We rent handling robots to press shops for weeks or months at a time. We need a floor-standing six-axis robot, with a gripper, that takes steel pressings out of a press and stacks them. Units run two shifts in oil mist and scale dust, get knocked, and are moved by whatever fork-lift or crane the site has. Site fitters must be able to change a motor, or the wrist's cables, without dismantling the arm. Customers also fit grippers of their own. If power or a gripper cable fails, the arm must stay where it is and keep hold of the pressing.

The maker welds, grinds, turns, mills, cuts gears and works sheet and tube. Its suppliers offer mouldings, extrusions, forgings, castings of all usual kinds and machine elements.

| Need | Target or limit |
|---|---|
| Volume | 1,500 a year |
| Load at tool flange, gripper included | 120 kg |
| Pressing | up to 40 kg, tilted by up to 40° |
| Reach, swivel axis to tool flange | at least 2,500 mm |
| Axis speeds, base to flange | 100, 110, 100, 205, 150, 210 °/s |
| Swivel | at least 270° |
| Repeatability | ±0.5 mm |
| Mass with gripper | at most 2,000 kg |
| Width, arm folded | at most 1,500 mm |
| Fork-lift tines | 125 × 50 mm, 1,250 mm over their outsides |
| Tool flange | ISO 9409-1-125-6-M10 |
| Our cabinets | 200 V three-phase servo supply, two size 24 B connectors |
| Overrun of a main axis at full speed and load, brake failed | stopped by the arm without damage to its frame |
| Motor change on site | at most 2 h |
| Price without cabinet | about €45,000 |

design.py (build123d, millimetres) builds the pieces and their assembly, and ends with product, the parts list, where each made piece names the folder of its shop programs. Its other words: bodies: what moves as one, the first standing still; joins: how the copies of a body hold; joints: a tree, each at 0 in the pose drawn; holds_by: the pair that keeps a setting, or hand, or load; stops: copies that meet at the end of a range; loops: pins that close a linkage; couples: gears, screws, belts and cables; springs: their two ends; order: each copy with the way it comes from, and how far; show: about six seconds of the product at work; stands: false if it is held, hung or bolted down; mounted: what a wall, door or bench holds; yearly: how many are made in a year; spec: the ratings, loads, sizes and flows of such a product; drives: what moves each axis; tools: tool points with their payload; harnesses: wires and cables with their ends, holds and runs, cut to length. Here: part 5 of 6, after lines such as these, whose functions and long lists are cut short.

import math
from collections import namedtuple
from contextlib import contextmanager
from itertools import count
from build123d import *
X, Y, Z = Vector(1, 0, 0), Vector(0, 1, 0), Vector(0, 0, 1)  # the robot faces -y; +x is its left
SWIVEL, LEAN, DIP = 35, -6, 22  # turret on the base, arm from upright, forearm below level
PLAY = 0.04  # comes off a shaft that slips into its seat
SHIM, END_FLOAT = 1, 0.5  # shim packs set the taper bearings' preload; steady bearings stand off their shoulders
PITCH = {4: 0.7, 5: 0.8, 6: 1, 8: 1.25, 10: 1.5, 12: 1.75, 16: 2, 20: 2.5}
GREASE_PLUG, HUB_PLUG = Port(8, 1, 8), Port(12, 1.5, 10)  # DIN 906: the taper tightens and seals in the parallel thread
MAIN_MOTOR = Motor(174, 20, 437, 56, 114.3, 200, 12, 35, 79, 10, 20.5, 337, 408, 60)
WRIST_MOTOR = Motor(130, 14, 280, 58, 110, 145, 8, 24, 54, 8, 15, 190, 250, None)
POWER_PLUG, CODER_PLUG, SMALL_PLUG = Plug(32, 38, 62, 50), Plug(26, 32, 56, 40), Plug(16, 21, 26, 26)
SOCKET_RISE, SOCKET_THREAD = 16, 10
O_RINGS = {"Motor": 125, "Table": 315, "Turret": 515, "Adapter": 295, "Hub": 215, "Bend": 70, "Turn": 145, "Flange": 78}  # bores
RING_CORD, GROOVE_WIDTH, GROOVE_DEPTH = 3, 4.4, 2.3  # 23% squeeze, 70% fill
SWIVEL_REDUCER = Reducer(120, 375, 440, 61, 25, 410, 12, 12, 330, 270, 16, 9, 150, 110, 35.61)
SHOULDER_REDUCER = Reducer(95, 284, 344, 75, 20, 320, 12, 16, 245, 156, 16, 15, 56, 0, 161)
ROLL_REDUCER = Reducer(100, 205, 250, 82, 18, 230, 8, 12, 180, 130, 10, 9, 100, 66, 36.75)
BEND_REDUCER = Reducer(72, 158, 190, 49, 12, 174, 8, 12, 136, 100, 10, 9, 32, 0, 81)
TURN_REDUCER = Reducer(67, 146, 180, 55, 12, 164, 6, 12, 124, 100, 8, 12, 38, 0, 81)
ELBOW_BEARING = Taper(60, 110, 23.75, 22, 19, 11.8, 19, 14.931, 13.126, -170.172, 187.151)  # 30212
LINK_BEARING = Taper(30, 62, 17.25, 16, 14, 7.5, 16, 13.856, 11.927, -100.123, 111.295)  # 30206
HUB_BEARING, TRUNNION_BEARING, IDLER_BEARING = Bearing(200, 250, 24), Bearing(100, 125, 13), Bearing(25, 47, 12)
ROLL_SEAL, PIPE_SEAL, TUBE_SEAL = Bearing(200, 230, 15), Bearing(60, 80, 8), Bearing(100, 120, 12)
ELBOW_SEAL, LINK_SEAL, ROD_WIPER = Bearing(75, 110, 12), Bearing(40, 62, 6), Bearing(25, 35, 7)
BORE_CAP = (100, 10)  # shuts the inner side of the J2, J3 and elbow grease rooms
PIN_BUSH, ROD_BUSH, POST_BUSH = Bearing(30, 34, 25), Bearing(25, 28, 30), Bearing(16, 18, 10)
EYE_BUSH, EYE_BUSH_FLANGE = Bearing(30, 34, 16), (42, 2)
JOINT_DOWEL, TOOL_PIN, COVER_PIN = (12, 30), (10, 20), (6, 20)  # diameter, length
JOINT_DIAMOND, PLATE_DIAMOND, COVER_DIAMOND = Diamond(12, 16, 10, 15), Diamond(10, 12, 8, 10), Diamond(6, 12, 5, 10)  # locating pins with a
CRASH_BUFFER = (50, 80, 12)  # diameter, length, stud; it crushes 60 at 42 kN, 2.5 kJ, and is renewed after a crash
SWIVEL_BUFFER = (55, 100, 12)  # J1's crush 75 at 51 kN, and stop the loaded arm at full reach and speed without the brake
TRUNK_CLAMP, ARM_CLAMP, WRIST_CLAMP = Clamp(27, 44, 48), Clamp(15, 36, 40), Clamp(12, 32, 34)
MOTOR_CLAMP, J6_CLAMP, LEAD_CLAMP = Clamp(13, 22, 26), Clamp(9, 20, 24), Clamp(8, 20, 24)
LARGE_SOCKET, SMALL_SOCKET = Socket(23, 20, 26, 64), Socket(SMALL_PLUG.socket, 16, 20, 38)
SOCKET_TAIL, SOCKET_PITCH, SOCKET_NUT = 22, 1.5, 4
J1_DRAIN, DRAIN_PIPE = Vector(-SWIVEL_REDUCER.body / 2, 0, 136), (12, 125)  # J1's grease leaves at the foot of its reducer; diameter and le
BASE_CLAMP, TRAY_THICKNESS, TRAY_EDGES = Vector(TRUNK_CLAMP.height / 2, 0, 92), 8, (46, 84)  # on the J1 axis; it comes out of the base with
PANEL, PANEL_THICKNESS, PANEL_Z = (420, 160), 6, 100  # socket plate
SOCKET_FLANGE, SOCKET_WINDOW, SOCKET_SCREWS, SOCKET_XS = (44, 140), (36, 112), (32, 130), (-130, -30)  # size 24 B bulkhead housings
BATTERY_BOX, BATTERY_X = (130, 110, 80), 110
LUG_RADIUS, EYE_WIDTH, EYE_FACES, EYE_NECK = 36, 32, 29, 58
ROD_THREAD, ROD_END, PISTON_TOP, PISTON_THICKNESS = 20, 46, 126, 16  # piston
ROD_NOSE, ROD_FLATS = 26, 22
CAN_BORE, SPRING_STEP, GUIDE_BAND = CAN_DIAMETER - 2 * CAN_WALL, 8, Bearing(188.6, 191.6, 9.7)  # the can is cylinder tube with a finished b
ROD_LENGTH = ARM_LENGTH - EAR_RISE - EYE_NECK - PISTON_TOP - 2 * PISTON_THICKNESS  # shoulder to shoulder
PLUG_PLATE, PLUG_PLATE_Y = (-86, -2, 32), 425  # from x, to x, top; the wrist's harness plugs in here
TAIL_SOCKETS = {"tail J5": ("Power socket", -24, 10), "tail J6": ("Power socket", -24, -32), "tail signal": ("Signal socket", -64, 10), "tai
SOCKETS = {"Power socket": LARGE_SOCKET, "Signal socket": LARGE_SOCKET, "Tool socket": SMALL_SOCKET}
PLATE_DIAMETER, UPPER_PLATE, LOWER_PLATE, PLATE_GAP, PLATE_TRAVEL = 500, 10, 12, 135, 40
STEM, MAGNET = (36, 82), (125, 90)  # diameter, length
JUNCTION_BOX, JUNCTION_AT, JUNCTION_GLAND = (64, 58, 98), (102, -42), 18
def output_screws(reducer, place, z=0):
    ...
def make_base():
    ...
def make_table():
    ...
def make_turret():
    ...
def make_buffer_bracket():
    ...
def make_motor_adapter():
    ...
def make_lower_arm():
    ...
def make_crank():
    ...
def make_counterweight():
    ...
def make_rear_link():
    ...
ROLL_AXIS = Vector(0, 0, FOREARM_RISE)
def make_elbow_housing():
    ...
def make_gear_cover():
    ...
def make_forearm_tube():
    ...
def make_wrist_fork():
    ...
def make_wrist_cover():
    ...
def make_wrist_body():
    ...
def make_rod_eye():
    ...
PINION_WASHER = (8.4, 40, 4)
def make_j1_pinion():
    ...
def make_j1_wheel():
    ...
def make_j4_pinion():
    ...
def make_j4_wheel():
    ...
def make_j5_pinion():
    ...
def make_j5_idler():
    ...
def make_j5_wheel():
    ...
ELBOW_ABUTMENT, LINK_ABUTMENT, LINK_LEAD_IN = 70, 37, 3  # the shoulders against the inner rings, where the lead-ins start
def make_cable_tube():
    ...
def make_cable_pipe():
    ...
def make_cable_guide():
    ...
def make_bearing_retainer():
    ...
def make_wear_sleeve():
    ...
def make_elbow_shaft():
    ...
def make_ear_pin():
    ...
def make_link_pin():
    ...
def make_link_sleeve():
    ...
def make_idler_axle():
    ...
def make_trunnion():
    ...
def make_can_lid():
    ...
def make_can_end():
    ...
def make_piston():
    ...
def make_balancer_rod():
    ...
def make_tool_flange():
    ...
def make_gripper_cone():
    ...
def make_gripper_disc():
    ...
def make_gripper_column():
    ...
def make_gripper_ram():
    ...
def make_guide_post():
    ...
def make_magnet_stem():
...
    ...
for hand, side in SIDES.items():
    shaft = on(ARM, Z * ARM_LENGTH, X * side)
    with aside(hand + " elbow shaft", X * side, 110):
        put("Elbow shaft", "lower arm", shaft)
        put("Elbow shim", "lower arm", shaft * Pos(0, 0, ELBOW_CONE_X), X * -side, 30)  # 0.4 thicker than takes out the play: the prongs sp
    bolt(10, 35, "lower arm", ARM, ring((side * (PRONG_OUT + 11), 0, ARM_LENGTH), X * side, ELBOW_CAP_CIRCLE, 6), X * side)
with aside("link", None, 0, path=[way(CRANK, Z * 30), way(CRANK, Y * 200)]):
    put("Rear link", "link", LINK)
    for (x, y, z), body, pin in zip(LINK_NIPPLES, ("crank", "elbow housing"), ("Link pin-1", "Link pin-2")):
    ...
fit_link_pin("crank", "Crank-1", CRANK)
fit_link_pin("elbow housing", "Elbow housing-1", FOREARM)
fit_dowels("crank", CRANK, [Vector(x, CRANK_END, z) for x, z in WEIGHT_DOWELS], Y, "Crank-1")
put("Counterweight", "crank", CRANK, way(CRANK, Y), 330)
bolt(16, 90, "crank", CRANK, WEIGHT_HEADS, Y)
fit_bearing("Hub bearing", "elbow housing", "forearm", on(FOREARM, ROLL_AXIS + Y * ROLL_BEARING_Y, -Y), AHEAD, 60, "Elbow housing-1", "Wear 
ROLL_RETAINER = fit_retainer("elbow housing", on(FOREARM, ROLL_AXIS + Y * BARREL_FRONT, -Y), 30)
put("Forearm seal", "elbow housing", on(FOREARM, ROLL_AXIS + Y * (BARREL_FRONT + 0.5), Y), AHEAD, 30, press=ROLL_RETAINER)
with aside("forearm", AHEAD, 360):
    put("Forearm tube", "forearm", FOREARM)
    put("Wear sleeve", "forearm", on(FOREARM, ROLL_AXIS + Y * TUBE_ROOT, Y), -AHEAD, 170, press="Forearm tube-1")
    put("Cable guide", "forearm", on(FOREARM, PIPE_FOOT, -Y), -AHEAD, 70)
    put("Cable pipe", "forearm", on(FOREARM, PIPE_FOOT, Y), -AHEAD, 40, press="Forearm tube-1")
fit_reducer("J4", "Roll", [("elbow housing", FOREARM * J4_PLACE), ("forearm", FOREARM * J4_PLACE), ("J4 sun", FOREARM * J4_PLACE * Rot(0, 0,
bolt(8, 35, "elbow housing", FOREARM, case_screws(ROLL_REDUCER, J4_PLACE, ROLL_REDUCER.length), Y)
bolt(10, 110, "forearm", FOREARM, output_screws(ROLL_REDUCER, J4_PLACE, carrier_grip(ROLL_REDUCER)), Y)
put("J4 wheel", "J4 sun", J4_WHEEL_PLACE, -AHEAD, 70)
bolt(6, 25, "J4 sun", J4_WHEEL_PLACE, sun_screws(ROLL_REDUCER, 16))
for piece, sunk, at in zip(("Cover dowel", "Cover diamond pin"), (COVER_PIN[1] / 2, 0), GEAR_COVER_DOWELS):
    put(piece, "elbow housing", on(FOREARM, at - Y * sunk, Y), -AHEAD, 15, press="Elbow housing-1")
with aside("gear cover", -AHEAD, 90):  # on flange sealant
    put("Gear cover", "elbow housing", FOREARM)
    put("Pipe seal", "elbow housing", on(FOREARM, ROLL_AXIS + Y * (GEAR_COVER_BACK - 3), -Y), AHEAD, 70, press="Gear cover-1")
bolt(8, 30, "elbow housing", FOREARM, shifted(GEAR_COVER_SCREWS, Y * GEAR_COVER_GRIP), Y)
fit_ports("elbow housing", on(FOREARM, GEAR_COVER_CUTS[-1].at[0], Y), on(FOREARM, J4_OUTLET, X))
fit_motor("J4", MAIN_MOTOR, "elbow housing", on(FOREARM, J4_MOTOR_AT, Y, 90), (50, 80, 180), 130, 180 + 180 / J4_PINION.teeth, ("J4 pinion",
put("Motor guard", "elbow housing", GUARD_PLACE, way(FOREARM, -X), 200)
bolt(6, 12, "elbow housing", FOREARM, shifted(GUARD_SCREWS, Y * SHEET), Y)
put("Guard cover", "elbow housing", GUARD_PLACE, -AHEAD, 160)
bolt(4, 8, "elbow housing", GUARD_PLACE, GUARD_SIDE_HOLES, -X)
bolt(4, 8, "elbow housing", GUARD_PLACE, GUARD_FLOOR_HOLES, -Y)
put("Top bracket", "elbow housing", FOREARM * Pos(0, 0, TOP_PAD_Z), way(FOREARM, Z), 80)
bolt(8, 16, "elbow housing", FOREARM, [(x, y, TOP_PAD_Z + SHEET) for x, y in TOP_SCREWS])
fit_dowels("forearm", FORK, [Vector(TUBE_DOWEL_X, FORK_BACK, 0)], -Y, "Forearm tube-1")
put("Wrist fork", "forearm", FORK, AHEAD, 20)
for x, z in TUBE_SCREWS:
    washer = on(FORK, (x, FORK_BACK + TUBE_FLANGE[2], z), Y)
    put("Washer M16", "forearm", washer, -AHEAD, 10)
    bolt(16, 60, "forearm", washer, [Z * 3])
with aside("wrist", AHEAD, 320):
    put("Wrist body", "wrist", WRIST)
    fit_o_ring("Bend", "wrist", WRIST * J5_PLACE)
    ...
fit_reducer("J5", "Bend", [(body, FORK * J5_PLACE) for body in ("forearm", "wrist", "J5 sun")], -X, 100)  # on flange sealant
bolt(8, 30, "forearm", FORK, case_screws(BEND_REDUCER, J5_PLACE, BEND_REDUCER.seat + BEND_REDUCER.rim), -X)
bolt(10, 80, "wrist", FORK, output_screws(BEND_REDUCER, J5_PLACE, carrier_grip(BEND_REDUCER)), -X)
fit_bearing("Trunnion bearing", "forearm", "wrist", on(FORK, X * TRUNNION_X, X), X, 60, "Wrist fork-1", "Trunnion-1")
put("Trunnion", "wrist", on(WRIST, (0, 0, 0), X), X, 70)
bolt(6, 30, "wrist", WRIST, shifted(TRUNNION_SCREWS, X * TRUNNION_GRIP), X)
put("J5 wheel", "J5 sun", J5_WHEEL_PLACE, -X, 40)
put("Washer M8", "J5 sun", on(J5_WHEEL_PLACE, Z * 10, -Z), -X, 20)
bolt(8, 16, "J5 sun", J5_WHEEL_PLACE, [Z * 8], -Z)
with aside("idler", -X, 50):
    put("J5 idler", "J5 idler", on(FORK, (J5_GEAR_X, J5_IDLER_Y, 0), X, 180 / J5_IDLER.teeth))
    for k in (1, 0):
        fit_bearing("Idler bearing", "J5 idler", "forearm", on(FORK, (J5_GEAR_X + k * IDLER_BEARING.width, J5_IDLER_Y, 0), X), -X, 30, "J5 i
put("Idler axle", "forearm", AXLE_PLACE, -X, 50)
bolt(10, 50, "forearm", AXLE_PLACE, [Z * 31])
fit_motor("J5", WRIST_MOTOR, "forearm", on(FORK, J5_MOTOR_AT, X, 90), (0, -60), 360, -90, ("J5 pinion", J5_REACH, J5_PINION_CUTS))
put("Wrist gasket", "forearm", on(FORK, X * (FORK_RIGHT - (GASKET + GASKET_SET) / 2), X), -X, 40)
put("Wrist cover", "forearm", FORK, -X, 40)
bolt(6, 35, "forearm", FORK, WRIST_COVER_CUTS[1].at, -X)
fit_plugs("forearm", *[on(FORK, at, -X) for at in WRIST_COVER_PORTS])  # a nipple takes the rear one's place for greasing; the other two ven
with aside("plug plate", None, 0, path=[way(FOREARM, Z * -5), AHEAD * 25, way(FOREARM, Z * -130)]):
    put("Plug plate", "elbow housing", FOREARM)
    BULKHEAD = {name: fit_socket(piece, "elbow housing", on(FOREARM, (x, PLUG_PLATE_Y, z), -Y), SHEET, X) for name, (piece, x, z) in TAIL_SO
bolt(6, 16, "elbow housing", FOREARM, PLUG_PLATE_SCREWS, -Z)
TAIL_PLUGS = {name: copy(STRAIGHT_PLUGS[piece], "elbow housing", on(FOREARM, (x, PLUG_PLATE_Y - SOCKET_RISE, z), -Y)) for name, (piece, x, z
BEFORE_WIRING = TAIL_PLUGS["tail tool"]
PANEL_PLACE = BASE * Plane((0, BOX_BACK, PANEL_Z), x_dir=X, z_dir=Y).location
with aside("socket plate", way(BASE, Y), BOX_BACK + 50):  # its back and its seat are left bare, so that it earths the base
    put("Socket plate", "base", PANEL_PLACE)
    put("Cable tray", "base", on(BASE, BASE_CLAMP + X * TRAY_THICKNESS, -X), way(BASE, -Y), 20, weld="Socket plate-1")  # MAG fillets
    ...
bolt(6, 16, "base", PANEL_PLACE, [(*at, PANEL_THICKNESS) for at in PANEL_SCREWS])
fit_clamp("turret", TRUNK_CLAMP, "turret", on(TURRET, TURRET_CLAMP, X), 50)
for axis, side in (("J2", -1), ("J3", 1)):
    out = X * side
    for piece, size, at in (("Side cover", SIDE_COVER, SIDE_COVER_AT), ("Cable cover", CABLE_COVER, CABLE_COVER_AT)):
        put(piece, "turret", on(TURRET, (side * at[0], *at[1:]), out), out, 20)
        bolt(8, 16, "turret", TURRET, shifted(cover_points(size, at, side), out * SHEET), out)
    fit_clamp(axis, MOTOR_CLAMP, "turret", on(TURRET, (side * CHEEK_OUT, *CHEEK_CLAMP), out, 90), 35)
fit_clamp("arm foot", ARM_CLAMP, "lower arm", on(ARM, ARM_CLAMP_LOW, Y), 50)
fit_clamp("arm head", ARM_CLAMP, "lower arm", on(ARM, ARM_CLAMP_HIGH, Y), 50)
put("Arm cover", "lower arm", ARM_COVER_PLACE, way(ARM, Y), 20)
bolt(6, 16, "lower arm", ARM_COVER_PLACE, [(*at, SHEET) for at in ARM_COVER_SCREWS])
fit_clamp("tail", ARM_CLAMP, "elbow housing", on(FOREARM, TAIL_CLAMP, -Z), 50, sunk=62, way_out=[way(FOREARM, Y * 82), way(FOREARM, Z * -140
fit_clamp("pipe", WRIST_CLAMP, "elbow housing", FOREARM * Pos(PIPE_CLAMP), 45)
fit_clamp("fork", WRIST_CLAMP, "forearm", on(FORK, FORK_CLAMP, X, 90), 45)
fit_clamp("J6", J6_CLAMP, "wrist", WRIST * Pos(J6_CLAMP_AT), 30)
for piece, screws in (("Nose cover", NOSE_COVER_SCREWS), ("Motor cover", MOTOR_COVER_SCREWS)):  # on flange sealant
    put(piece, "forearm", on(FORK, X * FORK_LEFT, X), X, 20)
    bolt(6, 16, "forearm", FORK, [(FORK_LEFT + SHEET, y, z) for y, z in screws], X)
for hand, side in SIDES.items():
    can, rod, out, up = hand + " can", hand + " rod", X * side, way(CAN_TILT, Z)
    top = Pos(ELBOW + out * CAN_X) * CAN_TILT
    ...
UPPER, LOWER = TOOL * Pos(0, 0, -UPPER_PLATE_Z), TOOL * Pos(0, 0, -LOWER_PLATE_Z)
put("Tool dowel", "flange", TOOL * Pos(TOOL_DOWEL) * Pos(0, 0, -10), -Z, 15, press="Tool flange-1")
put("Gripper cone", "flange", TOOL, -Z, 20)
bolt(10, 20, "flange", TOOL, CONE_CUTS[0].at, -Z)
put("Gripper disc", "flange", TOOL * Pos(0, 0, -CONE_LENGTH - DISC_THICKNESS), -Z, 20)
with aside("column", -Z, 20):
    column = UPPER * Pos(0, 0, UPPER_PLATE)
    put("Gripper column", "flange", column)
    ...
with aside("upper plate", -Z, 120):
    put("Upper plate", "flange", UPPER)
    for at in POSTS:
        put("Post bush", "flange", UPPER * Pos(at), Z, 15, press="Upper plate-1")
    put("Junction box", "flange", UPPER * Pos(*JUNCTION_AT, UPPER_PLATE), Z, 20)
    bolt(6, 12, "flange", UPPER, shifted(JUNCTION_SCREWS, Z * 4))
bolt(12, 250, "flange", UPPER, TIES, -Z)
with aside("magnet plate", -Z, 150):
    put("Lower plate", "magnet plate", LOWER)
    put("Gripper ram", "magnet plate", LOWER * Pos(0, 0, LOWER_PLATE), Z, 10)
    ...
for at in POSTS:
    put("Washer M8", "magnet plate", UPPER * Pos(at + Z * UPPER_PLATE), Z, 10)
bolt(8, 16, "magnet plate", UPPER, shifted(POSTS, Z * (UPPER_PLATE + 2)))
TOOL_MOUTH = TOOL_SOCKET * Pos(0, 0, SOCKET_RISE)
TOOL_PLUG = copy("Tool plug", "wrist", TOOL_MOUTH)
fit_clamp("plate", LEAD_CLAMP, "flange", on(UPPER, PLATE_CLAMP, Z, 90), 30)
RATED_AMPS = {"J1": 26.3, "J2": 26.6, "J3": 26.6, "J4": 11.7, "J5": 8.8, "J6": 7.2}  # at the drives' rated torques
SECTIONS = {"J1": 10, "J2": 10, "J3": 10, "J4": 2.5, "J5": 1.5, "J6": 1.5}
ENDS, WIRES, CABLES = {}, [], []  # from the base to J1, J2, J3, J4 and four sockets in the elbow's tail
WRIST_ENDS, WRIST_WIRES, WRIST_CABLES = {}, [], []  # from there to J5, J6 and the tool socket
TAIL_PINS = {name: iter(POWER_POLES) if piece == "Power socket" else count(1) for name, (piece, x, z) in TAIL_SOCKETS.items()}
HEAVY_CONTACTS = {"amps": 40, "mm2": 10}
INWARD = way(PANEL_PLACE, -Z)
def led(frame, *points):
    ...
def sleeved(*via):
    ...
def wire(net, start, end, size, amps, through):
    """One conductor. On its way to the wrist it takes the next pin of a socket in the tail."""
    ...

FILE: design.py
def coder_cable(axis, start, first_pins, end, second_pins):
    cores = [(axis + "SD", "white", 0.02), (axis + "SDN", "brown", 0.02), (axis + "REQ", "green", 0.02), (axis + "REQN", "yellow", 0.02), ("+5V", "red 0.34 mm2", 0.3), ("0V", "black 0.34 mm2", 0.3)]
    return {"kind": "6x0.14 screened robot cable", "d": 4.6, "from": start, "to": end,
            "cores": [[net, str(first), str(second), colour, amps] for (net, colour, amps), first, second in zip(cores, first_pins, second_pins)]}


for k, (name, x) in enumerate(zip(("power", "signal"), SOCKET_XS), 1):
    ENDS[name] = {"on": "Socket plate-1", "drawn": f"Base socket-{k}", "by": "heavy-duty 46", **(HEAVY_CONTACTS if name == "power" else {"amps": 10}), "at": point(PANEL_PLACE, (x, 0, PANEL_THICKNESS - 16)),
                  "out": INWARD, "fitted_in_place": True, "keyed": "coding pins"}
ENDS["earth"] = {"on": EARTH_SCREW, "by": "ring M5", "at": point(PANEL_PLACE, EARTH_AT), "out": -Z, "row": INWARD}
ENDS["battery"] = {"on": "Battery box-1", "by": "lead", "at": point(PANEL_PLACE, (BATTERY_X - 50, 0, -45)), "out": way(PANEL_PLACE, -X)}
for name, depth in (("plus", 75), ("minus", 100)):
    ENDS[name] = {"by": "splice", "at": point(PANEL_PLACE, (15, 0, -depth)), "along": INWARD}
for name, (piece, x, z) in TAIL_SOCKETS.items():  # each motor has a 630 V insert with a leading earth; the tool's 24 V and the signals have shells of their own
    pair = {"by": {"Power socket": "M23 6", "Signal socket": "M23 17", "Tool socket": "M17 2"}[piece], "keyed": "insert and key way"}
    ENDS[name] = pair | {"on": "Plug plate-1", "drawn": BULKHEAD[name], "at": point(FOREARM, (x, PLUG_PLATE_Y + SOCKET_TAIL, z)), "out": -AHEAD, "fitted_in_place": True}
    WRIST_ENDS[name] = pair | {"on": BULKHEAD[name], "drawn": TAIL_PLUGS[name], "at": point(FOREARM, (x, PLUG_PLATE_Y - SOCKET_RISE - SOCKETS[piece].plug, z)), "out": AHEAD}
WRIST_ENDS["tool"] = {"on": "Wrist body-1", "drawn": "Tool socket-1", "by": "M17 2", "at": point(TOOL_SOCKET, Z * -SOCKET_TAIL), "out": way(TOOL_SOCKET, -Z), "fitted_in_place": True}
WIRES += [["PE", "power.46", "earth.1", "10 mm2 green-yellow flex"], ["+6V", "battery.1", "plus.1", "0.5 mm2 red", 0.06], ["0VB", "battery.2", "minus.1", "0.5 mm2 black", 0.06]]
wire("+24V", "power.37", "tool.1", "1 mm2 brown", 3.8, "tail tool")
wire("GND", "power.38", "tool.2", "1 mm2 blue", 3.8, "tail tool")
for k, axis in enumerate(sorted(MOTORS)):
    main = (axis, "brake") in SPOUTS
    for role, kind in {"power": "M23 4", "coder": "M23 12", "brake": "M17 2"}.items() if main else {"power": "M17 6", "coder": "M17 8"}.items():
        motor, plug, at, out = SPOUTS[axis, role]
        (ENDS if main else WRIST_ENDS)[f"{axis} {role}"] = {"on": motor, "drawn": plug, "by": kind, "at": at, "out": out, "keyed": "insert and key way", **(HEAVY_CONTACTS if main and role == "power" else {})}
    for pin, (phase, colour) in enumerate((("U", "red"), ("V", "white"), ("W", "black"), ("PE", "green-yellow")), 1):
        wire("PE" if pin == 4 else axis + phase, f"power.{6 * k + pin}", f"{axis} power.{pin}", f"{SECTIONS[axis]} mm2 {colour}", RATED_AMPS[axis] * (pin < 4), "tail " + axis)
    for pin, pole in enumerate("+-", 1):
        wire(f"{axis}BK{pole}", f"power.{6 * k + 4 + pin}", f"{axis} brake.{pin}" if main else f"{axis} power.{4 + pin}", "0.5 mm2 yellow", 0.4, "tail " + axis)
    wire("+6V", "plus.1", axis + " coder.7", "0.25 mm2 orange", 0.01, "tail signal")
    wire("0VB", "minus.1", axis + " coder.8", "0.25 mm2 blue", 0.01, "tail signal")
    socket_pins, coder_pins = range(6 * k + 1, 6 * k + 7), range(1, 7)
    if main:
        CABLES.append(coder_cable(axis, "signal", socket_pins, axis + " coder", coder_pins))
    else:
        tail_pins = [next(TAIL_PINS["tail signal"]) for pin in coder_pins]
        CABLES.append(coder_cable(axis, "signal", socket_pins, "tail signal", tail_pins))
        WRIST_CABLES.append(coder_cable(axis, "tail signal", tail_pins, axis + " coder", coder_pins))

BREAKOUTS = {"tray": {"tie": "Cable tray-1", "at": point(BASE, (BASE_CLAMP.X - 14, 160, 68)), "along": way(BASE, Y)},
             "cells": {"at": point(BASE, (25, 325, 108)), "along": way(BASE, (0.7, -0.7, 0))},
             "J1": {"at": (-170, 42, 700), "along": (-0.7, 0.7, 0)}, "J4": {"at": point(FOREARM, (132, 398, 108)), "along": way(FOREARM, (0.6, 0.8, 0))},
             "plugs": {"at": point(FOREARM, (19, 425, -10)), "along": AHEAD}}
WRIST_HOLDS = {key: CLAMPS.pop(key) for key in ("pipe", "fork", "J6")} | {"plugs": {"at": point(FOREARM, (-97, 292, 84)), "along": way(FOREARM, Z)}}
LEAD_HOLDS = {"plate": CLAMPS.pop("plate")}
# Along J1 and J4 the cores lie loose and greased, so that each twists by itself: 245 and 210 degrees a metre, where the encoder cables bear 390 and the wires 740
RUNS = [
    sleeved("power", 365, *led(BASE, (-135, 390, 115), (-105, 335, 130), (-45, 280, 100), (-8, 230, 80)), "tray"),
    sleeved("signal", 160, *led(BASE, (-15, 365, 110)), "cells"), sleeved("cells", 210, *led(BASE, (45, 280, 105), (8, 225, 85)), "tray"),
    ["earth", 110, "power"], ["battery", 65, "plus", 26, "minus", 50, "cells"],
    sleeved("tray", 205, *led(BASE, (3, 90, 42), (0, 30, 40)), "base"), ["base", 615, (0, 0, 340), "turret"],
    sleeved("turret", 300, (-35, -50, 765), (-105, -15, 740), "J1"),
    sleeved("J1", 125, "J1 power"), sleeved("J1", 145, "J1 coder"), sleeved("J1", 310, (-215, 100, 660), (-228, 105, 560), "J1 brake"),
    *[run for axis, s in (("J2", -1), ("J3", 1)) for run in (
        sleeved("turret", 400, (s * 45, -65, 765), (s * 150, -35, 770), (s * 190, 28, 785), (s * 220, 36, 790), axis),
        sleeved(axis, 340, (s * 300, -125, 800), (s * 420, -165, 860), axis + " power"),
        sleeved(axis, 430, (s * 310, -115, 790), (s * 490, -125, 860), axis + " coder"),
        sleeved(axis, 270, (s * 300, -110, 815), (s * 335, -150, 890), axis + " brake"))],
    sleeved("turret", 830, (-15, -110, 790), (-55, -130, 835), (-62, -30, 860), (-62, 70, 950), (-62, 30, 1100), "arm foot"),
    sleeved("arm foot", 625, *led(ARM, (-52, 130, 400), (-20, -40, 540)), "arm head"),
    sleeved("arm head", 615, *led(ARM, (0, -70, 860)), *led(FOREARM, (10, 60, -10)), "tail"),
    sleeved("tail", 262, *led(FOREARM, (62, 325, 25), (100, 365, 95)), "J4"),
    sleeved("J4", 190, *led(FOREARM, (160, 480, 65)), "J4 power"), sleeved("J4", 345, *led(FOREARM, (158, 480, 45), (160, 585, 15)), "J4 coder"), sleeved("J4", 80, "J4 brake"),
    sleeved("tail", 192, "plugs"),
    *[sleeved("plugs", length, *led(FOREARM, ((19 + x) / 2, 492, z)), name) for length, (name, (piece, x, z)) in zip((135, 135, 160, 160), TAIL_SOCKETS.items())]]
WRIST_RUNS = [
    sleeved("tail J5", 150, *led(FOREARM, (-45, 296, 22)), "plugs"), sleeved("tail J6", 180, *led(FOREARM, (-45, 292, -10)), "plugs"),
    sleeved("tail signal", 118, *led(FOREARM, (-75, 302, 28)), "plugs"), sleeved("tail tool", 178, *led(FOREARM, (-80, 300, -5)), "plugs"),
    sleeved("plugs", 290, *led(FOREARM, (-100, 300, 190), (-50, 292, 248)), "pipe"),
    {"via": ["pipe", 1118, *led(FOREARM, ROLL_AXIS), "fork"], "cover": "braid"},
    sleeved("fork", 75, "J5 power"), ["fork", 185, *led(FORK, (12, 462, -25), (55, 455, -52)), "J5 coder"],
    sleeved("fork", 715, *led(FORK, (20, 465, 40), (90, 440, 72), (126, 370, 76), (128, 220, 55), (142, 50, 5), (107, -15, 0)), *led(WRIST, (72, 35, 0)), "J6"),
    sleeved("J6", 145, *led(WRIST, (72, 140, 40)), "J6 power"), sleeved("J6", 225, *led(WRIST, (72, 158, 45), (66, 125, 115)), "J6 coder"),
    sleeved("J6", 230, *led(WRIST, (35, 155, 5), (-45, 125, 15)), "tool")]

BOX_INLET = (JUNCTION_AT[0] - JUNCTION_BOX[0] / 2, -58, UPPER_PLATE + 80)
HARNESSES = [
    {"name": "Arm", "after": BEFORE_WIRING, "ends": ENDS, "holds": CLAMPS | BREAKOUTS, "runs": RUNS, "wires": WIRES, "cables": CABLES},
    {"name": "Wrist", "after": BEFORE_WIRING, "ends": WRIST_ENDS, "holds": WRIST_HOLDS, "runs": WRIST_RUNS, "wires": WRIST_WIRES, "cables": WRIST_CABLES},
    {"name": "Gripper lead", "after": TOOL_PLUG, "holds": LEAD_HOLDS,
     "ends": {"plug": {"on": "Tool socket-1", "drawn": TOOL_PLUG, "by": "M17 2", "at": point(TOOL_MOUTH, Z * SMALL_SOCKET.plug), "out": way(TOOL_MOUTH, Z)},
              "box": {"on": "Junction box-1", "by": "lead", "at": point(UPPER, BOX_INLET), "out": -X}},
     "runs": [["plug", 920, *led(UPPER, (-110, 200, 240), (-210, 250, 70), (-300, 100, 40), (-220, -45, 25)), "plate", 205, "box"]],
     "cables": [{"kind": "2x1 robot cable", "d": 8, "from": "plug", "to": "box", "cores": [["+24V", "1", "1", "brown", 3.8], ["GND", "2", "2", "blue", 3.8]]}]}]
for k, (at, hole) in enumerate(zip(MAGNETS, LEAD_HOLES), 1):
    inward = -at.normalized()
    HARNESSES.append({"name": f"Magnet lead {k}",
                      "ends": {"box": {"on": "Junction box-1", "by": "screw", "at": point(UPPER, Vector(*JUNCTION_AT, UPPER_PLATE - JUNCTION_GLAND) - inward * 6), "out": -Z},  # ends at the gland that grips it
                               "coil": {"on": f"Holding magnet-{k}", "by": "lead", "at": point(LOWER, at + inward * 45 - Z * STEM[1]), "out": Z}},
                      "runs": [["box", 390 if at.X < 0 else 300, *led(LOWER, *[(20, 45, 60)] * (at.X < 0), 0.85 * hole), "coil"]],
                      "cables": [{"kind": "2x0.5 robot cable", "from": "box", "to": "coil", "cores": [["+24V", "1", "1", "brown", 1.25], ["GND", "2", "2", "blue", 1.25]]}]})


# ================================================================ parts list
YELLOW, BLACK, GREY = "#e3b70f paint", "#1d1e21 paint", "#34383c paint"
IRON, DUCTILE, LIGHT_ALLOY, MILD_STEEL = "cast iron", "ductile iron", "aluminium A356", "mild steel S235"  # A356 is solution-treated and aged to T6 before it is machined
ALLOY_STEEL, GEAR_STEEL, CARBON_STEEL = "alloy steel 42CrMo4", "case-hardening steel 16MnCr5", "steel C45"  # 42CrMo4 is machined quenched and tempered, at about 30 HRC

MADE = [
    (IRON, GREY, ["Base"]),
    (IRON, YELLOW, ["Table", "Motor adapter", "Counterweight"]),
    (DUCTILE, YELLOW, ["Turret", "Buffer bracket", "Crank", "Rear link", "Rod eye"]),
    (DUCTILE, GREY, ["Wrist body"]),
    (LIGHT_ALLOY, YELLOW, ["Lower arm", "Elbow housing", "Gear cover", "Forearm tube", "Wrist fork", "Wrist cover"]),
    (GEAR_STEEL, "ground steel", ["J1 pinion", "J1 wheel", "J4 pinion", "J4 wheel", "J5 pinion", "J5 idler", "J5 wheel"]),
    (ALLOY_STEEL, "blackened steel", ["Elbow shaft", "Ear pin", "Link pin", "Idler axle", "Tool flange"]),
    (CARBON_STEEL, "blackened steel", ["Link sleeve", "Trunnion", "Piston", "Gripper cone", "Gripper disc", "Gripper ram", "Magnet stem", "Cable tube", "Cable pipe", "Bearing retainer"]),
    (CARBON_STEEL, "chrome", ["Balancer rod", "Guide post"]),
    (CARBON_STEEL, "ground steel", ["Wear sleeve"]),
    ("structural steel S355", YELLOW, ["Stop bar"]),
    ("aluminium 6061-T6", YELLOW, ["Gripper column"]),
    (MILD_STEEL, YELLOW, ["Can tube", "Can lid", "Can end", "Can lug", "Stop dog", "Side cover", "Cable cover", "Nose cover", "Motor cover", "Top bracket", "Motor guard", "Clamp bar",
                          "Guard cover", "Arm cover", "Plug plate"]),
    (MILD_STEEL, GREY, ["Socket plate", "Cable tray", "Stop block", "Pocket foot", "Pocket web", "Pocket tube"]),
    (MILD_STEEL, "#55504a paint", ["Upper plate", "Lower plate"]),
    ("rubber NBR", "black rubber", ["Wrist gasket"]),
    ("acetal (POM)", "white plastic", ["Cable guide"]),
    ("spring steel", "blackened steel", ["Outer spring", "Inner spring", "Gripper spring"])]
PIECES = {name: {"folder": name.lower().replace(" ", "_"), "material": material, "finish": finish} for material, finish, names in MADE for name in names}


def thread(male, d, start, end, pitch=None):
    return {"male": male, "d": d, "pitch": pitch or PITCH[d], "from": Vector(start), "to": Vector(end)}


def buy(piece, name, material, finish, grams, threads=()):
    PIECES[piece] = {"bought": name, "material": material, "finish": finish, "grams": grams, **({"threads": list(threads)} if threads else {})}


PIECES["Balancer rod"]["threads"] = [thread(True, ROD_THREAD, Z * -ROD_NOSE, Z * 0), thread(True, ROD_THREAD, Z * ROD_LENGTH, Z * (ROD_LENGTH + ROD_END))]
PIECES["Piston"]["threads"] = [thread(False, ROD_THREAD, Z * 0, Z * 2 * PISTON_THICKNESS)]
PIECES["Rod eye"]["threads"] = [thread(False, ROD_THREAD, Z * EYE_NECK, Z * (EYE_NECK - 30))]
for piece, (d, length) in SCREWS.items():
    PIECES[piece] = {"bought": f"ISO4762 M{d}x{length}", "finish": "blackened steel"}
for piece, name in {"Set screw": "ISO4026 M8x8", "Cover dowel": "ISO2338 6x20", "Tool dowel": "ISO2338 10x20",
                    "Joint dowel": "ISO2338 12x30", "Rod set screw": "ISO4026 M6x10", "Ear set screw": "ISO4026 M8x20", "Jam nut": "ISO4035 M20",
                    "Washer M16": "ISO7089 M16"}.items():  # the washer is of 300 HV
    PIECES[piece] = {"bought": name}
for piece, size, grams in (("Cover diamond pin", COVER_DIAMOND, 3.6), ("Plate diamond pin", PLATE_DIAMOND, 9.8), ("Joint diamond pin", JOINT_DIAMOND, 19.9)):
    buy(piece, f"diamond locating pin, hardened and ground, shank {size.shank} p6 x {size.sunk}, small relieved head {size.head - PLAY:g} x {size.proud}", "steel", "ground steel", grams)
for piece, (d, pitch, length), grams in (("Grease plug", GREASE_PLUG, 2.5), ("Hub plug", HUB_PLUG, 6.9)):
    buy(piece, f"taper screw plug DIN906 M{d}x{pitch}, steel, hexagon socket {d // 2}", MILD_STEEL, "blackened steel", grams, [thread(True, d, Z * 0, Z * -length, pitch) | {"taper": "1:16"}])
for piece, bore in O_RINGS.items():
    PIECES[piece + " O-ring"] = {"bought": f"ORING {bore}x{RING_CORD}"}
for piece, motor, name, cap, grams in (("Main motor", MAIN_MOTOR, "AC servo motor 174 frame, 200 V, 4.5 kW, 30 N m at stall, 90 N m peak, 3000 rpm, with 35 N m spring brake and absolute encoder", "#d0262c plastic", (20500, 9500, 4200, 800)),
                                       ("Wrist motor", WRIST_MOTOR, "AC servo motor 130 frame, 200 V, 1.4 kW, 8 N m at stall, 24 N m peak, 4000 rpm, with 12 N m spring brake and absolute encoder", "#34383c plastic", (6300, 2900, 1400, 500))):
    sockets = [thread(True, plug.socket, foot - Y * (SOCKET_RISE - SOCKET_THREAD), foot - Y * SOCKET_RISE, 1) for plug, foot in motor_sockets(motor)]
    buy(piece, name, "steel", BLACK, grams[0], sockets[::2])
    buy(piece + " rotor", name, "steel", "ground steel", grams[1], [thread(False, 8, Z * -motor.shaft_length, Z * (19 - motor.shaft_length))])
    buy(piece + " brake", name, "steel", "zinc steel", grams[2])
    buy(piece + " encoder", name, "PBT-GF30", cap, grams[3], sockets[1:2])
for plug, piece in PLUGS.items():
    buy(piece, f"angled round plug, keyed, coupling nut M{plug.socket}x1", "aluminium", "#33352c paint", 4 * plug.socket, [thread(False, plug.socket, Z * -SOCKET_THREAD, Z * 0, 1)])
for piece, reducer, name, kilograms in (("Swivel", SWIVEL_REDUCER, "hollow cycloidal reducer, 35.61:1, 3136 N m", (31, 43, 6)), ("Shoulder", SHOULDER_REDUCER, "cycloidal reducer, 161:1, 4410 N m", (16, 31, 1.2)),
                                        ("Roll", ROLL_REDUCER, "hollow cycloidal reducer, 36.75:1, 980 N m", (7, 10, 3)), ("Bend", BEND_REDUCER, "cycloidal reducer, 81:1, 784 N m", (3, 6, 0.5)),
                                        ("Turn", TURN_REDUCER, "cycloidal reducer, 81:1, 412 N m", (2.3, 3.8, 0.4))):
    output = [thread(False, reducer.out_bolt, at, at + Z * (2 * reducer.out_bolt + 2)) for at in output_screws(reducer, Location())] if reducer in (SWIVEL_REDUCER, TURN_REDUCER) else []
    wheel = [thread(False, cut.d, at, at - cut.way * cut.depth) for cut in SUN_CUTS.get(reducer, []) for at in cut.at]
    drain = [thread(False, CASE_DRAIN.d, at, at + X * CASE_DRAIN.depth, GREASE_PLUG.pitch) for at in CASE_DRAIN.at if reducer == SWIVEL_REDUCER]
    seals = ", open at the output" if reducer == ROLL_REDUCER else " and lip seals"  # J4's grease passes through the main bearings to its outlet; the forearm seal keeps it in
    for part, mass, threads in zip(("case", "output", "input"), kilograms, (drain, output, wheel)):
        buy(f"{piece} reducer {part}", name + ", with main bearings" + seals, "hardened steel", "blackened steel", 1000 * mass, threads)
for piece, name, grams in (("Elbow bearing", "taper roller bearing 30212, 60 x 110 x 23.75", (290, 590)), ("Link bearing", "taper roller bearing 30206, 30 x 62 x 17.25", (76, 154)),
                           ("Idler bearing", "BEARING 6005", (55, 25)), ("Hub bearing", "thin section bearing 200 x 250 x 24, radial, sealed both sides (2RS), greased for life, clearance C4, 98 kN", (1048, 937, 302)),
                           ("Trunnion bearing", "thin section bearing 100 x 125 x 13, radial, sealed both sides (2RS), greased for life, clearance C4, 18.3 kN", (143, 128, 38))):
    for part, mass in zip(("outer ring", "inner ring", "balls"), grams):
        buy(f"{piece} {part}", name, "bearing steel 100Cr6", "ground steel", mass)
for piece, size, grams in (("Forearm seal", ROLL_SEAL, 260), ("Pipe seal", PIPE_SEAL, 35), ("Tube seal", TUBE_SEAL, 80), ("Elbow seal", ELBOW_SEAL, 90), ("Link seal", LINK_SEAL, 18)):
    buy(piece, "rotary shaft seal {} x {} x {}, type A, nbr".format(*size), "rubber NBR", "black rubber", grams)
for piece, size, grams in (("Pin bush", PIN_BUSH, 37), ("Rod bush", ROD_BUSH, 28), ("Post bush", POST_BUSH, 4)):
    buy(piece, "wrapped composite bush {} x {} x {}".format(*size), "steel, bronze and PTFE", "bronze", grams)
buy("V-ring", "V-ring face seal 300, type L", "rubber NBR", "black rubber", 90)
buy("Drain pipe", f"grease extension pipe M8x1, male taper and female, {DRAIN_PIPE[1]} long", "steel", "zinc steel", 92,
    [thread(True, GREASE_PLUG.d, Z * -GREASE_PLUG.length, Z * 0, GREASE_PLUG.pitch), thread(False, GREASE_PLUG.d, Z * DRAIN_PIPE[1], Z * (DRAIN_PIPE[1] - 12), GREASE_PLUG.pitch)])
buy("Bore cap", "end cap seal {} x {}, nbr".format(*BORE_CAP), "rubber NBR", "black rubber", 70)
buy("Rod wiper", "rod wiper seal {} x {} x {}, nbr, press-in".format(*ROD_WIPER), "rubber NBR", "black rubber", 8)
buy("Guide band", "piston guide tape 9.7 x 1.5, PTFE with bronze, cut from the roll", "PTFE", "#6b5238 plastic", 26)
PIECES["Guide band"]["flexible"] = True
buy("Eye bush", "flanged composite bush {} x {} x {}, flange {}".format(*EYE_BUSH, EYE_BUSH_FLANGE[0]), "steel, bronze and PTFE", "bronze", 30)
buy("Vent plug", "sintered filter vent plug M12 x 10, hexagon socket", "sintered bronze", "bronze", 7, [thread(True, 12, Z * -10, Z * 0)])
buy("Pinion washer", "hardened end washer {} x {} x {}".format(*PINION_WASHER), "steel", "blackened steel", 38)
buy("Elbow shim", "shim washers 60 x 70, pack of 1 mm", "steel", "ground steel", 8)
buy("Link shim", "shim washers DIN 988 17 x 24, pack of 1 mm", "steel", "ground steel", 2)
buy("Earth lock washer", "spring lock washer M5, DIN 127 B, 5.1 x 9.2 x 1.2", "spring steel", "zinc steel", 0.4)
buy("Washer M8", "large washer 8.4 x 30 x 2", "steel", "blackened steel", 10)
buy("Washer M12", "hardened large washer 13 x 40 x 3", "steel", "blackened steel", 26)
buy("Lifting eye", "eye bolt DIN580 M20, 1200 kg, steel C15E, zinc-plated", "forged steel C15E", GREY, 419, [thread(True, 20, Z * -30, Z * 0)])
buy("Grease nipple", "grease nipple M6, DIN 71412 A, straight", "steel", "zinc steel", 3, [thread(True, 6, Z * -5.5, Z * 0)])
buy("Buffer", "rubber stop buffer 50 x 28, stud M10", "rubber NBR", "black rubber", 110, [thread(True, 10, Z * -28, Z * 0)])
buy("Crash buffer", "one-shot crash buffer 50 x 80 with steel striker cap, 2.5 kJ over 60 mm, stud M10", "TPE", "black plastic", 220, [thread(True, 10, Z * -CRASH_BUFFER[2], Z * 0)])
buy("Swivel buffer", "one-shot crash buffer 55 x 100 with steel striker cap, 3.8 kJ over 75 mm, stud M10", "TPE", "black plastic", 330, [thread(True, 10, Z * -SWIVEL_BUFFER[2], Z * 0)])
for piece, name, grams in (("Power socket", "M23 power, 5 poles and leading earth, 630 V, 28 A", 70), ("Signal socket", "M23 signal, 17 poles, 125 V, 7 A", 65), ("Tool socket", "M16, 2 poles, 60 V, 10 A", 25)):
    size = SOCKETS[piece]
    buy(piece, f"round bulkhead socket {name}, IP67, with sealed tail", "brass", "zinc steel", grams,
        [thread(True, size.thread, Z * -SOCKET_TAIL, Z * 0, SOCKET_PITCH), thread(True, size.barrel, Z * (SOCKET_RISE - SOCKET_THREAD), Z * SOCKET_RISE, 1)])
    buy(STRAIGHT_PLUGS[piece], f"straight round plug {name}, keyed, with coupling nut", "brass", "zinc steel", 1.6 * grams, [thread(False, size.barrel, Z * -SOCKET_THREAD, Z * 0, 1)])
for size, grams in ((LARGE_SOCKET, 9), (SMALL_SOCKET, 5)):
    buy(f"Socket nut M{size.thread}", f"flat lock nut M{size.thread}x{SOCKET_PITCH}", "brass", "zinc steel", grams, [thread(False, size.thread, Z * 0, Z * SOCKET_NUT, SOCKET_PITCH)])
buy("Base socket", "heavy-duty bulkhead socket, size 24 B, frame for six modules with 40 A or 10 A contacts", "aluminium", "grey paint", 380)
buy("Battery box", "panel battery box with 4 D cells, 6 V, front cap and 0.5 A fuse", "ABS", "black plastic", 720)
buy("Junction box", "junction box 24 V, IP65, 64 x 58 x 98, with terminals, freewheel diode, gland and moulded-on cable", "PC", "#9a9a94 plastic", 220)
buy("Holding magnet", "permanent holding magnet 125 x 90, 2.5 kN without current, with release coil 24 V, 30 W", "steel", "#c9b126 paint", 7000, [thread(False, 12, Z * 0, Z * -22)])
for clamp, piece in CLAMP_NAMES.items():
    buy(piece, f"two-part block cable clamp {clamp.bore} mm", "PP", "black plastic", clamp.span)


def copies(piece, shape):
    return [place * shape for place in PLACES[piece]]


if __name__ == "__main__":
    assembly = Compound(children=[
        *copies("Base", make_base()),  # Base
        *copies("Trunk clamp", make_clamp(TRUNK_CLAMP)),  # Trunk clamp
        *copies("Lifting eye", make_eye_bolt()),  # Lifting eye
        *copies("Stop block", make_stop_block()),  # Stop block
        *copies("Swivel buffer", make_crash_buffer(*SWIVEL_BUFFER)),  # Swivel buffer
        *copies("Crash buffer", make_crash_buffer(*CRASH_BUFFER)),  # Crash buffer
        *copies("Swivel reducer case", make_reducer_case(SWIVEL_REDUCER)),  # Swivel reducer case
        *copies("Swivel reducer output", make_reducer_output(SWIVEL_REDUCER)),  # Swivel reducer output
        *copies("Swivel reducer input", make_reducer_input(SWIVEL_REDUCER)),  # Swivel reducer input
        *copies("Tube seal", make_seal(TUBE_SEAL)),  # Tube seal
        *copies("Table", make_table()),  # Table
        *copies("Table O-ring", make_o_ring(O_RINGS["Table"])),  # Table O-ring
        *copies("Turret O-ring", make_o_ring(O_RINGS["Turret"])),  # Turret O-ring
        *copies("Stop dog", make_stop_dog()),  # Stop dog
        *copies("Joint diamond pin", make_diamond_pin(JOINT_DIAMOND)),  # Joint diamond pin
        *copies("J1 wheel", make_j1_wheel()),  # J1 wheel
        *copies("Turret", make_turret()),  # Turret
        *copies("Cable tube", make_cable_tube()),  # Cable tube
        *copies("Grease nipple", make_grease_nipple()),  # Grease nipple
        *copies("Grease plug", make_taper_plug(GREASE_PLUG)),  # Grease plug
        *copies("Drain pipe", make_drain_pipe()),  # Drain pipe
        *copies("Clamp bar", make_clamp_bar()),  # Clamp bar
        *copies("Stop bar", make_stop_bar()),  # Stop bar
        *copies("Motor O-ring", make_o_ring(O_RINGS["Motor"])),  # Motor O-ring
        *copies("Main motor", make_motor(MAIN_MOTOR)),  # Main motor
        *copies("Main motor rotor", make_rotor(MAIN_MOTOR)),  # Main motor rotor
        *copies("Main motor brake", make_brake(MAIN_MOTOR)),  # Main motor brake
        *copies("Main motor encoder", make_coder(MAIN_MOTOR)),  # Main motor encoder
        *copies("J1 pinion", make_j1_pinion()),  # J1 pinion
        *copies("Set screw", make_set_screw(8, 8)),  # Set screw
        *copies("Pinion washer", sleeve(*PINION_WASHER)),  # Pinion washer
        *copies("Power plug", make_plug(POWER_PLUG)),  # Power plug
        *copies("Encoder plug", make_plug(CODER_PLUG)),  # Encoder plug
        *copies("Small plug", make_plug(SMALL_PLUG)),  # Small plug
        *copies("Buffer", make_buffer()),  # Buffer
        *copies("Buffer bracket", make_buffer_bracket()),  # Buffer bracket
        *copies("Lower arm", make_lower_arm()),  # Lower arm
        *copies("Arm clamp", make_clamp(ARM_CLAMP)),  # Arm clamp
        *copies("Arm cover", make_arm_cover()),  # Arm cover
        *copies("Hub bearing outer ring", make_thin_ring(HUB_BEARING, outer=True)),  # Hub bearing outer ring
        *copies("Hub bearing inner ring", make_thin_ring(HUB_BEARING, outer=False)),  # Hub bearing inner ring
        *copies("Hub bearing balls", make_balls(HUB_BEARING)),  # Hub bearing balls
        *copies("Bearing retainer", make_bearing_retainer()),  # Bearing retainer
        *copies("V-ring", make_v_ring()),  # V-ring
        *copies("Crank", make_crank()),  # Crank
        *copies("Bore cap", make_end_cap(*BORE_CAP)),  # Bore cap
        *copies("Hub plug", make_taper_plug(HUB_PLUG)),  # Hub plug
        *copies("Hub O-ring", make_o_ring(O_RINGS["Hub"])),  # Hub O-ring
        *copies("Shoulder reducer case", make_reducer_case(SHOULDER_REDUCER)),  # Shoulder reducer case
        *copies("Shoulder reducer output", make_reducer_output(SHOULDER_REDUCER)),  # Shoulder reducer output
        *copies("Motor adapter", make_motor_adapter()),  # Motor adapter
        *copies("Adapter O-ring", make_o_ring(O_RINGS["Adapter"])),  # Adapter O-ring
        *copies("Shoulder reducer input", make_reducer_input(SHOULDER_REDUCER)),  # Shoulder reducer input
        *copies("Side cover", make_side_cover()),  # Side cover
        *copies("Cable cover", make_cable_cover()),  # Cable cover
        *copies("Motor clamp", make_clamp(MOTOR_CLAMP)),  # Motor clamp
        *copies("Elbow housing", make_elbow_housing()),  # Elbow housing
        *copies("Elbow bearing outer ring", make_taper_cup(ELBOW_BEARING)),  # Elbow bearing outer ring
        *copies("Elbow bearing inner ring", make_taper_cone(ELBOW_BEARING)),  # Elbow bearing inner ring
        *copies("Elbow shaft", make_elbow_shaft()),  # Elbow shaft
        *copies("Elbow seal", make_seal(ELBOW_SEAL)),  # Elbow seal
        *copies("Elbow shim", sleeve(60.1, ELBOW_ABUTMENT, SHIM)),  # Elbow shim
        *copies("Rear link", make_rear_link()),  # Rear link
        *copies("Link bearing outer ring", make_taper_cup(LINK_BEARING)),  # Link bearing outer ring
        *copies("Link bearing inner ring", make_taper_cone(LINK_BEARING)),  # Link bearing inner ring
        *copies("Link pin", make_link_pin()),  # Link pin
        *copies("Link seal", make_seal(LINK_SEAL)),  # Link seal
        *copies("Link sleeve", make_link_sleeve()),  # Link sleeve
        *copies("Link shim", sleeve(17, 24, SHIM)),  # Link shim
        *copies("Counterweight", make_counterweight()),  # Counterweight
        *copies("Joint dowel", make_dowel(*JOINT_DOWEL)),  # Joint dowel
        *copies("Forearm seal", make_seal(ROLL_SEAL)),  # Forearm seal
        *copies("Forearm tube", make_forearm_tube()),  # Forearm tube
        *copies("Wear sleeve", make_wear_sleeve()),  # Wear sleeve
        *copies("Cable guide", make_cable_guide()),  # Cable guide
        *copies("Cable pipe", make_cable_pipe()),  # Cable pipe
        *copies("Roll reducer case", make_reducer_case(ROLL_REDUCER)),  # Roll reducer case
        *copies("Roll reducer output", make_reducer_output(ROLL_REDUCER)),  # Roll reducer output
        *copies("Roll reducer input", make_reducer_input(ROLL_REDUCER)),  # Roll reducer input
        *copies("J4 wheel", make_j4_wheel()),  # J4 wheel
        *copies("Cover dowel", make_dowel(*COVER_PIN)),  # Cover dowel
        *copies("Cover diamond pin", make_diamond_pin(COVER_DIAMOND)),  # Cover diamond pin
        *copies("Gear cover", make_gear_cover()),  # Gear cover
        *copies("Pipe seal", make_seal(PIPE_SEAL)),  # Pipe seal
        *copies("Wrist clamp", make_clamp(WRIST_CLAMP)),  # Wrist clamp
        *copies("J4 pinion", make_j4_pinion()),  # J4 pinion
        *copies("Motor guard", make_motor_guard()),  # Motor guard
        *copies("Guard cover", make_guard_cover()),  # Guard cover
        *copies("Top bracket", make_top_bracket()),  # Top bracket
        *copies("Wrist fork", make_wrist_fork()),  # Wrist fork
        *copies("Washer M16", sleeve(17, 30, 3)),  # Washer M16
        *copies("Wrist body", make_wrist_body()),  # Wrist body
        *copies("Bend O-ring", make_o_ring(O_RINGS["Bend"])),  # Bend O-ring
        *copies("Turn O-ring", make_o_ring(O_RINGS["Turn"])),  # Turn O-ring
        *copies("Turn reducer case", make_reducer_case(TURN_REDUCER)),  # Turn reducer case
        *copies("Turn reducer output", make_reducer_output(TURN_REDUCER)),  # Turn reducer output
        *copies("J6 clamp", make_clamp(J6_CLAMP)),  # J6 clamp
        *copies("Lead clamp", make_clamp(LEAD_CLAMP)),  # Lead clamp
        *copies("Tool flange", make_tool_flange()),  # Tool flange
        *copies("Flange O-ring", make_o_ring(O_RINGS["Flange"])),  # Flange O-ring

        *copies("Wrist motor", make_motor(WRIST_MOTOR)),  # Wrist motor
        *copies("Wrist motor rotor", make_rotor(WRIST_MOTOR)),  # Wrist motor rotor
        *copies("Wrist motor brake", make_brake(WRIST_MOTOR)),  # Wrist motor brake
        *copies("Wrist motor encoder", make_coder(WRIST_MOTOR)),  # Wrist motor encoder
        *copies("Turn reducer input", make_reducer_input(TURN_REDUCER)),  # Turn reducer input
        *copies("Bend reducer case", make_reducer_case(BEND_REDUCER)),  # Bend reducer case
        *copies("Bend reducer output", make_reducer_output(BEND_REDUCER)),  # Bend reducer output
        *copies("Bend reducer input", make_reducer_input(BEND_REDUCER)),  # Bend reducer input
        *copies("Trunnion bearing outer ring", make_thin_ring(TRUNNION_BEARING, outer=True)),  # Trunnion bearing outer ring
        *copies("Trunnion bearing inner ring", make_thin_ring(TRUNNION_BEARING, outer=False)),  # Trunnion bearing inner ring
        *copies("Trunnion bearing balls", make_balls(TRUNNION_BEARING)),  # Trunnion bearing balls
        *copies("Trunnion", make_trunnion()),  # Trunnion
        *copies("J5 wheel", make_j5_wheel()),  # J5 wheel
        *copies("Washer M8", sleeve(8.4, 30, 2)),  # Washer M8
        *copies("J5 idler", make_j5_idler()),  # J5 idler
        *copies("Idler bearing outer ring", sleeve(32.5, *IDLER_BEARING[1:])),  # Idler bearing outer ring
        *copies("Idler bearing inner ring", sleeve(IDLER_BEARING.bore, 32, IDLER_BEARING.width)),  # Idler bearing inner ring
        *copies("Idler axle", make_idler_axle()),  # Idler axle
        *copies("J5 pinion", make_j5_pinion()),  # J5 pinion
        *copies("Wrist gasket", make_wrist_gasket()),  # Wrist gasket
        *copies("Wrist cover", make_wrist_cover()),  # Wrist cover
        *copies("Plug plate", make_plug_plate()),  # Plug plate
        *copies("Power socket", make_socket(LARGE_SOCKET)),  # Power socket
        *copies("Signal socket", make_socket(LARGE_SOCKET)),  # Signal socket
        *copies("Tool socket", make_socket(SMALL_SOCKET)),  # Tool socket
        *copies("Socket nut M20", make_socket_nut(LARGE_SOCKET)),  # Socket nut M20
        *copies("Socket nut M16", make_socket_nut(SMALL_SOCKET)),  # Socket nut M16
        *copies("Nose cover", make_nose_cover()),  # Nose cover
        *copies("Motor cover", make_motor_cover()),  # Motor cover
        *copies("Socket plate", make_socket_plate()),  # Socket plate
        *copies("Cable tray", make_cable_tray()),  # Cable tray
        *copies("Base socket", make_base_socket()),  # Base socket
        *copies("Battery box", make_battery_box()),  # Battery box
        *copies("Earth lock washer", sleeve(5.1, 9.2, 1.2)),  # Earth lock washer
        *copies("Ear pin", make_ear_pin()),  # Ear pin
        *copies("Ear set screw", make_set_screw(8, 20)),  # Ear set screw
        *copies("Can tube", make_can_tube()),  # Can tube
        *copies("Can end", make_can_end()),  # Can end
        *copies("Rod bush", sleeve(*ROD_BUSH)),  # Rod bush
        *copies("Rod wiper", make_seal(ROD_WIPER)),  # Rod wiper
        *copies("Outer spring", make_outer_spring()),  # Outer spring
        *copies("Inner spring", make_inner_spring()),  # Inner spring
        *copies("Balancer rod", make_balancer_rod()),  # Balancer rod
        *copies("Piston", make_piston()),  # Piston
        *copies("Jam nut", make_jam_nut()),  # Jam nut
        *copies("Guide band", sleeve(*GUIDE_BAND)),  # Guide band
        *copies("Rod eye", make_rod_eye()),  # Rod eye
        *copies("Rod set screw", make_set_screw(6, 10)),  # Rod set screw
        *copies("Eye bush", make_eye_bush()),  # Eye bush
        *copies("Pin bush", sleeve(*PIN_BUSH)),  # Pin bush
        *copies("Can lid", make_can_lid()),  # Can lid
        *copies("Vent plug", make_set_screw(12, 10)),  # Vent plug
        *copies("Can lug", make_can_lug()),  # Can lug
        *copies("Washer M12", sleeve(13, 40, 3)),  # Washer M12
        *copies("Pocket foot", make_pocket_foot()),  # Pocket foot
        *copies("Pocket web", make_pocket_web()),  # Pocket web
        *copies("Pocket tube", make_pocket_tube()),  # Pocket tube
        *copies("Tool dowel", make_dowel(*TOOL_PIN)),  # Tool dowel
        *copies("Plate diamond pin", make_diamond_pin(PLATE_DIAMOND)),  # Plate diamond pin
        *copies("Gripper cone", make_gripper_cone()),  # Gripper cone
        *copies("Gripper disc", make_gripper_disc()),  # Gripper disc
        *copies("Gripper column", make_gripper_column()),  # Gripper column
        *copies("Upper plate", make_upper_plate()),  # Upper plate
        *copies("Post bush", sleeve(*POST_BUSH)),  # Post bush
        *copies("Junction box", make_junction_box()),  # Junction box
        *copies("Lower plate", make_lower_plate()),  # Lower plate
        *copies("Gripper ram", make_gripper_ram()),  # Gripper ram
        *copies("Magnet stem", make_magnet_stem()),  # Magnet stem
        *copies("Holding magnet", make_magnet()),  # Holding magnet
        *copies("Guide post", make_guide_post()),  # Guide post
        *copies("Gripper spring", make_gripper_spring()),  # Gripper spring
        *copies("Wrist power plug", make_straight_plug(LARGE_SOCKET)),  # Wrist power plug
        *copies("Signal plug", make_straight_plug(LARGE_SOCKET)),  # Signal plug
        *copies("Tool plug", make_straight_plug(SMALL_SOCKET)),  # Tool plug
        *copies("Screw M4x8", make_screw(4, 8)),  # Screw M4x8
        *copies("Screw M5x8", make_screw(5, 8)),  # Screw M5x8
        *copies("Screw M6x12", make_screw(6, 12)),  # Screw M6x12
        *copies("Screw M6x16", make_screw(6, 16)),  # Screw M6x16
        *copies("Screw M6x20", make_screw(6, 20)),  # Screw M6x20
        *copies("Screw M6x25", make_screw(6, 25)),  # Screw M6x25
        *copies("Screw M6x30", make_screw(6, 30)),  # Screw M6x30
        *copies("Screw M6x35", make_screw(6, 35)),  # Screw M6x35
        *copies("Screw M6x45", make_screw(6, 45)),  # Screw M6x45
        *copies("Screw M6x50", make_screw(6, 50)),  # Screw M6x50
        *copies("Screw M8x16", make_screw(8, 16)),  # Screw M8x16
        *copies("Screw M8x20", make_screw(8, 20)),  # Screw M8x20
        *copies("Screw M8x25", make_screw(8, 25)),  # Screw M8x25
        *copies("Screw M8x30", make_screw(8, 30)),  # Screw M8x30
        *copies("Screw M8x35", make_screw(8, 35)),  # Screw M8x35
        *copies("Screw M10x20", make_screw(10, 20)),  # Screw M10x20
        *copies("Screw M10x30", make_screw(10, 30)),  # Screw M10x30
        *copies("Screw M10x35", make_screw(10, 35)),  # Screw M10x35
        *copies("Screw M10x50", make_screw(10, 50)),  # Screw M10x50
        *copies("Screw M10x80", make_screw(10, 80)),  # Screw M10x80
        *copies("Screw M10x110", make_screw(10, 110)),  # Screw M10x110
        *copies("Screw M12x25", make_screw(12, 25)),  # Screw M12x25
        *copies("Screw M12x35", make_screw(12, 35)),  # Screw M12x35
        *copies("Screw M12x40", make_screw(12, 40)),  # Screw M12x40
        *copies("Screw M12x45", make_screw(12, 45)),  # Screw M12x45
        *copies("Screw M12x50", make_screw(12, 50)),  # Screw M12x50
        *copies("Screw M12x55", make_screw(12, 55)),  # Screw M12x55
        *copies("Screw M12x60", make_screw(12, 60)),  # Screw M12x60
        *copies("Screw M12x110", make_screw(12, 110)),  # Screw M12x110
        *copies("Screw M12x250", make_screw(12, 250)),  # Screw M12x250
        *copies("Screw M16x40", make_screw(16, 40)),  # Screw M16x40
        *copies("Screw M16x50", make_screw(16, 50)),  # Screw M16x50
        *copies("Screw M16x60", make_screw(16, 60)),  # Screw M16x60
        *copies("Screw M16x75", make_screw(16, 75)),  # Screw M16x75
        *copies("Screw M16x90", make_screw(16, 90)),  # Screw M16x90
        *copies("Screw M16x110", make_screw(16, 110)),  # Screw M16x110
        *copies("Screw M16x120", make_screw(16, 120)),  # Screw M16x120
    ])


def hinge(name, parent, child, at, axis, travel=None, **more):
    return {"name": name, "type": "hinge", "on": parent, "moves": child, "at": at, "axis": axis, **({"range": travel} if travel else {}), **more}


def reduces(axis, follower, driver, ratio):
    output, sun = REDUCERS[axis][1:]
    return {"follows": follower, "drive": driver, "ratio": ratio, "between": [sun, output], "unit": True}


def meshes(follower, driver, pieces, follower_gear, driver_gear):
    return {"follows": follower, "drive": driver, "ratio": -driver_gear.teeth / follower_gear.teeth, "between": [piece + "-1" for piece in pieces]}


def drive(axis, rated, peak, speed, **more):
    return {"joint": axis, "by": MOTORS[axis][:2], "rated": rated, "peak": peak, "speed": speed, "brake": True, **more}


# The controller keeps the lean within -70 to 72 degrees, the forearm's dip within -30 to 105, and the fold between lower arm and crank within 20 to 155.
# J3 is listed as the fold, so J2 and J3 each name the setting of the other from which their whole travel is free
FOLD, TOOL_UP = 90 + LEAN - DIP, DIP - 180
product = {
    "name": "S-420iF six-axis handling robot with magnet gripper",
    "yearly": 1500,
    "pieces": PIECES,
    "bodies": BODIES,
    "joins": JOINS,
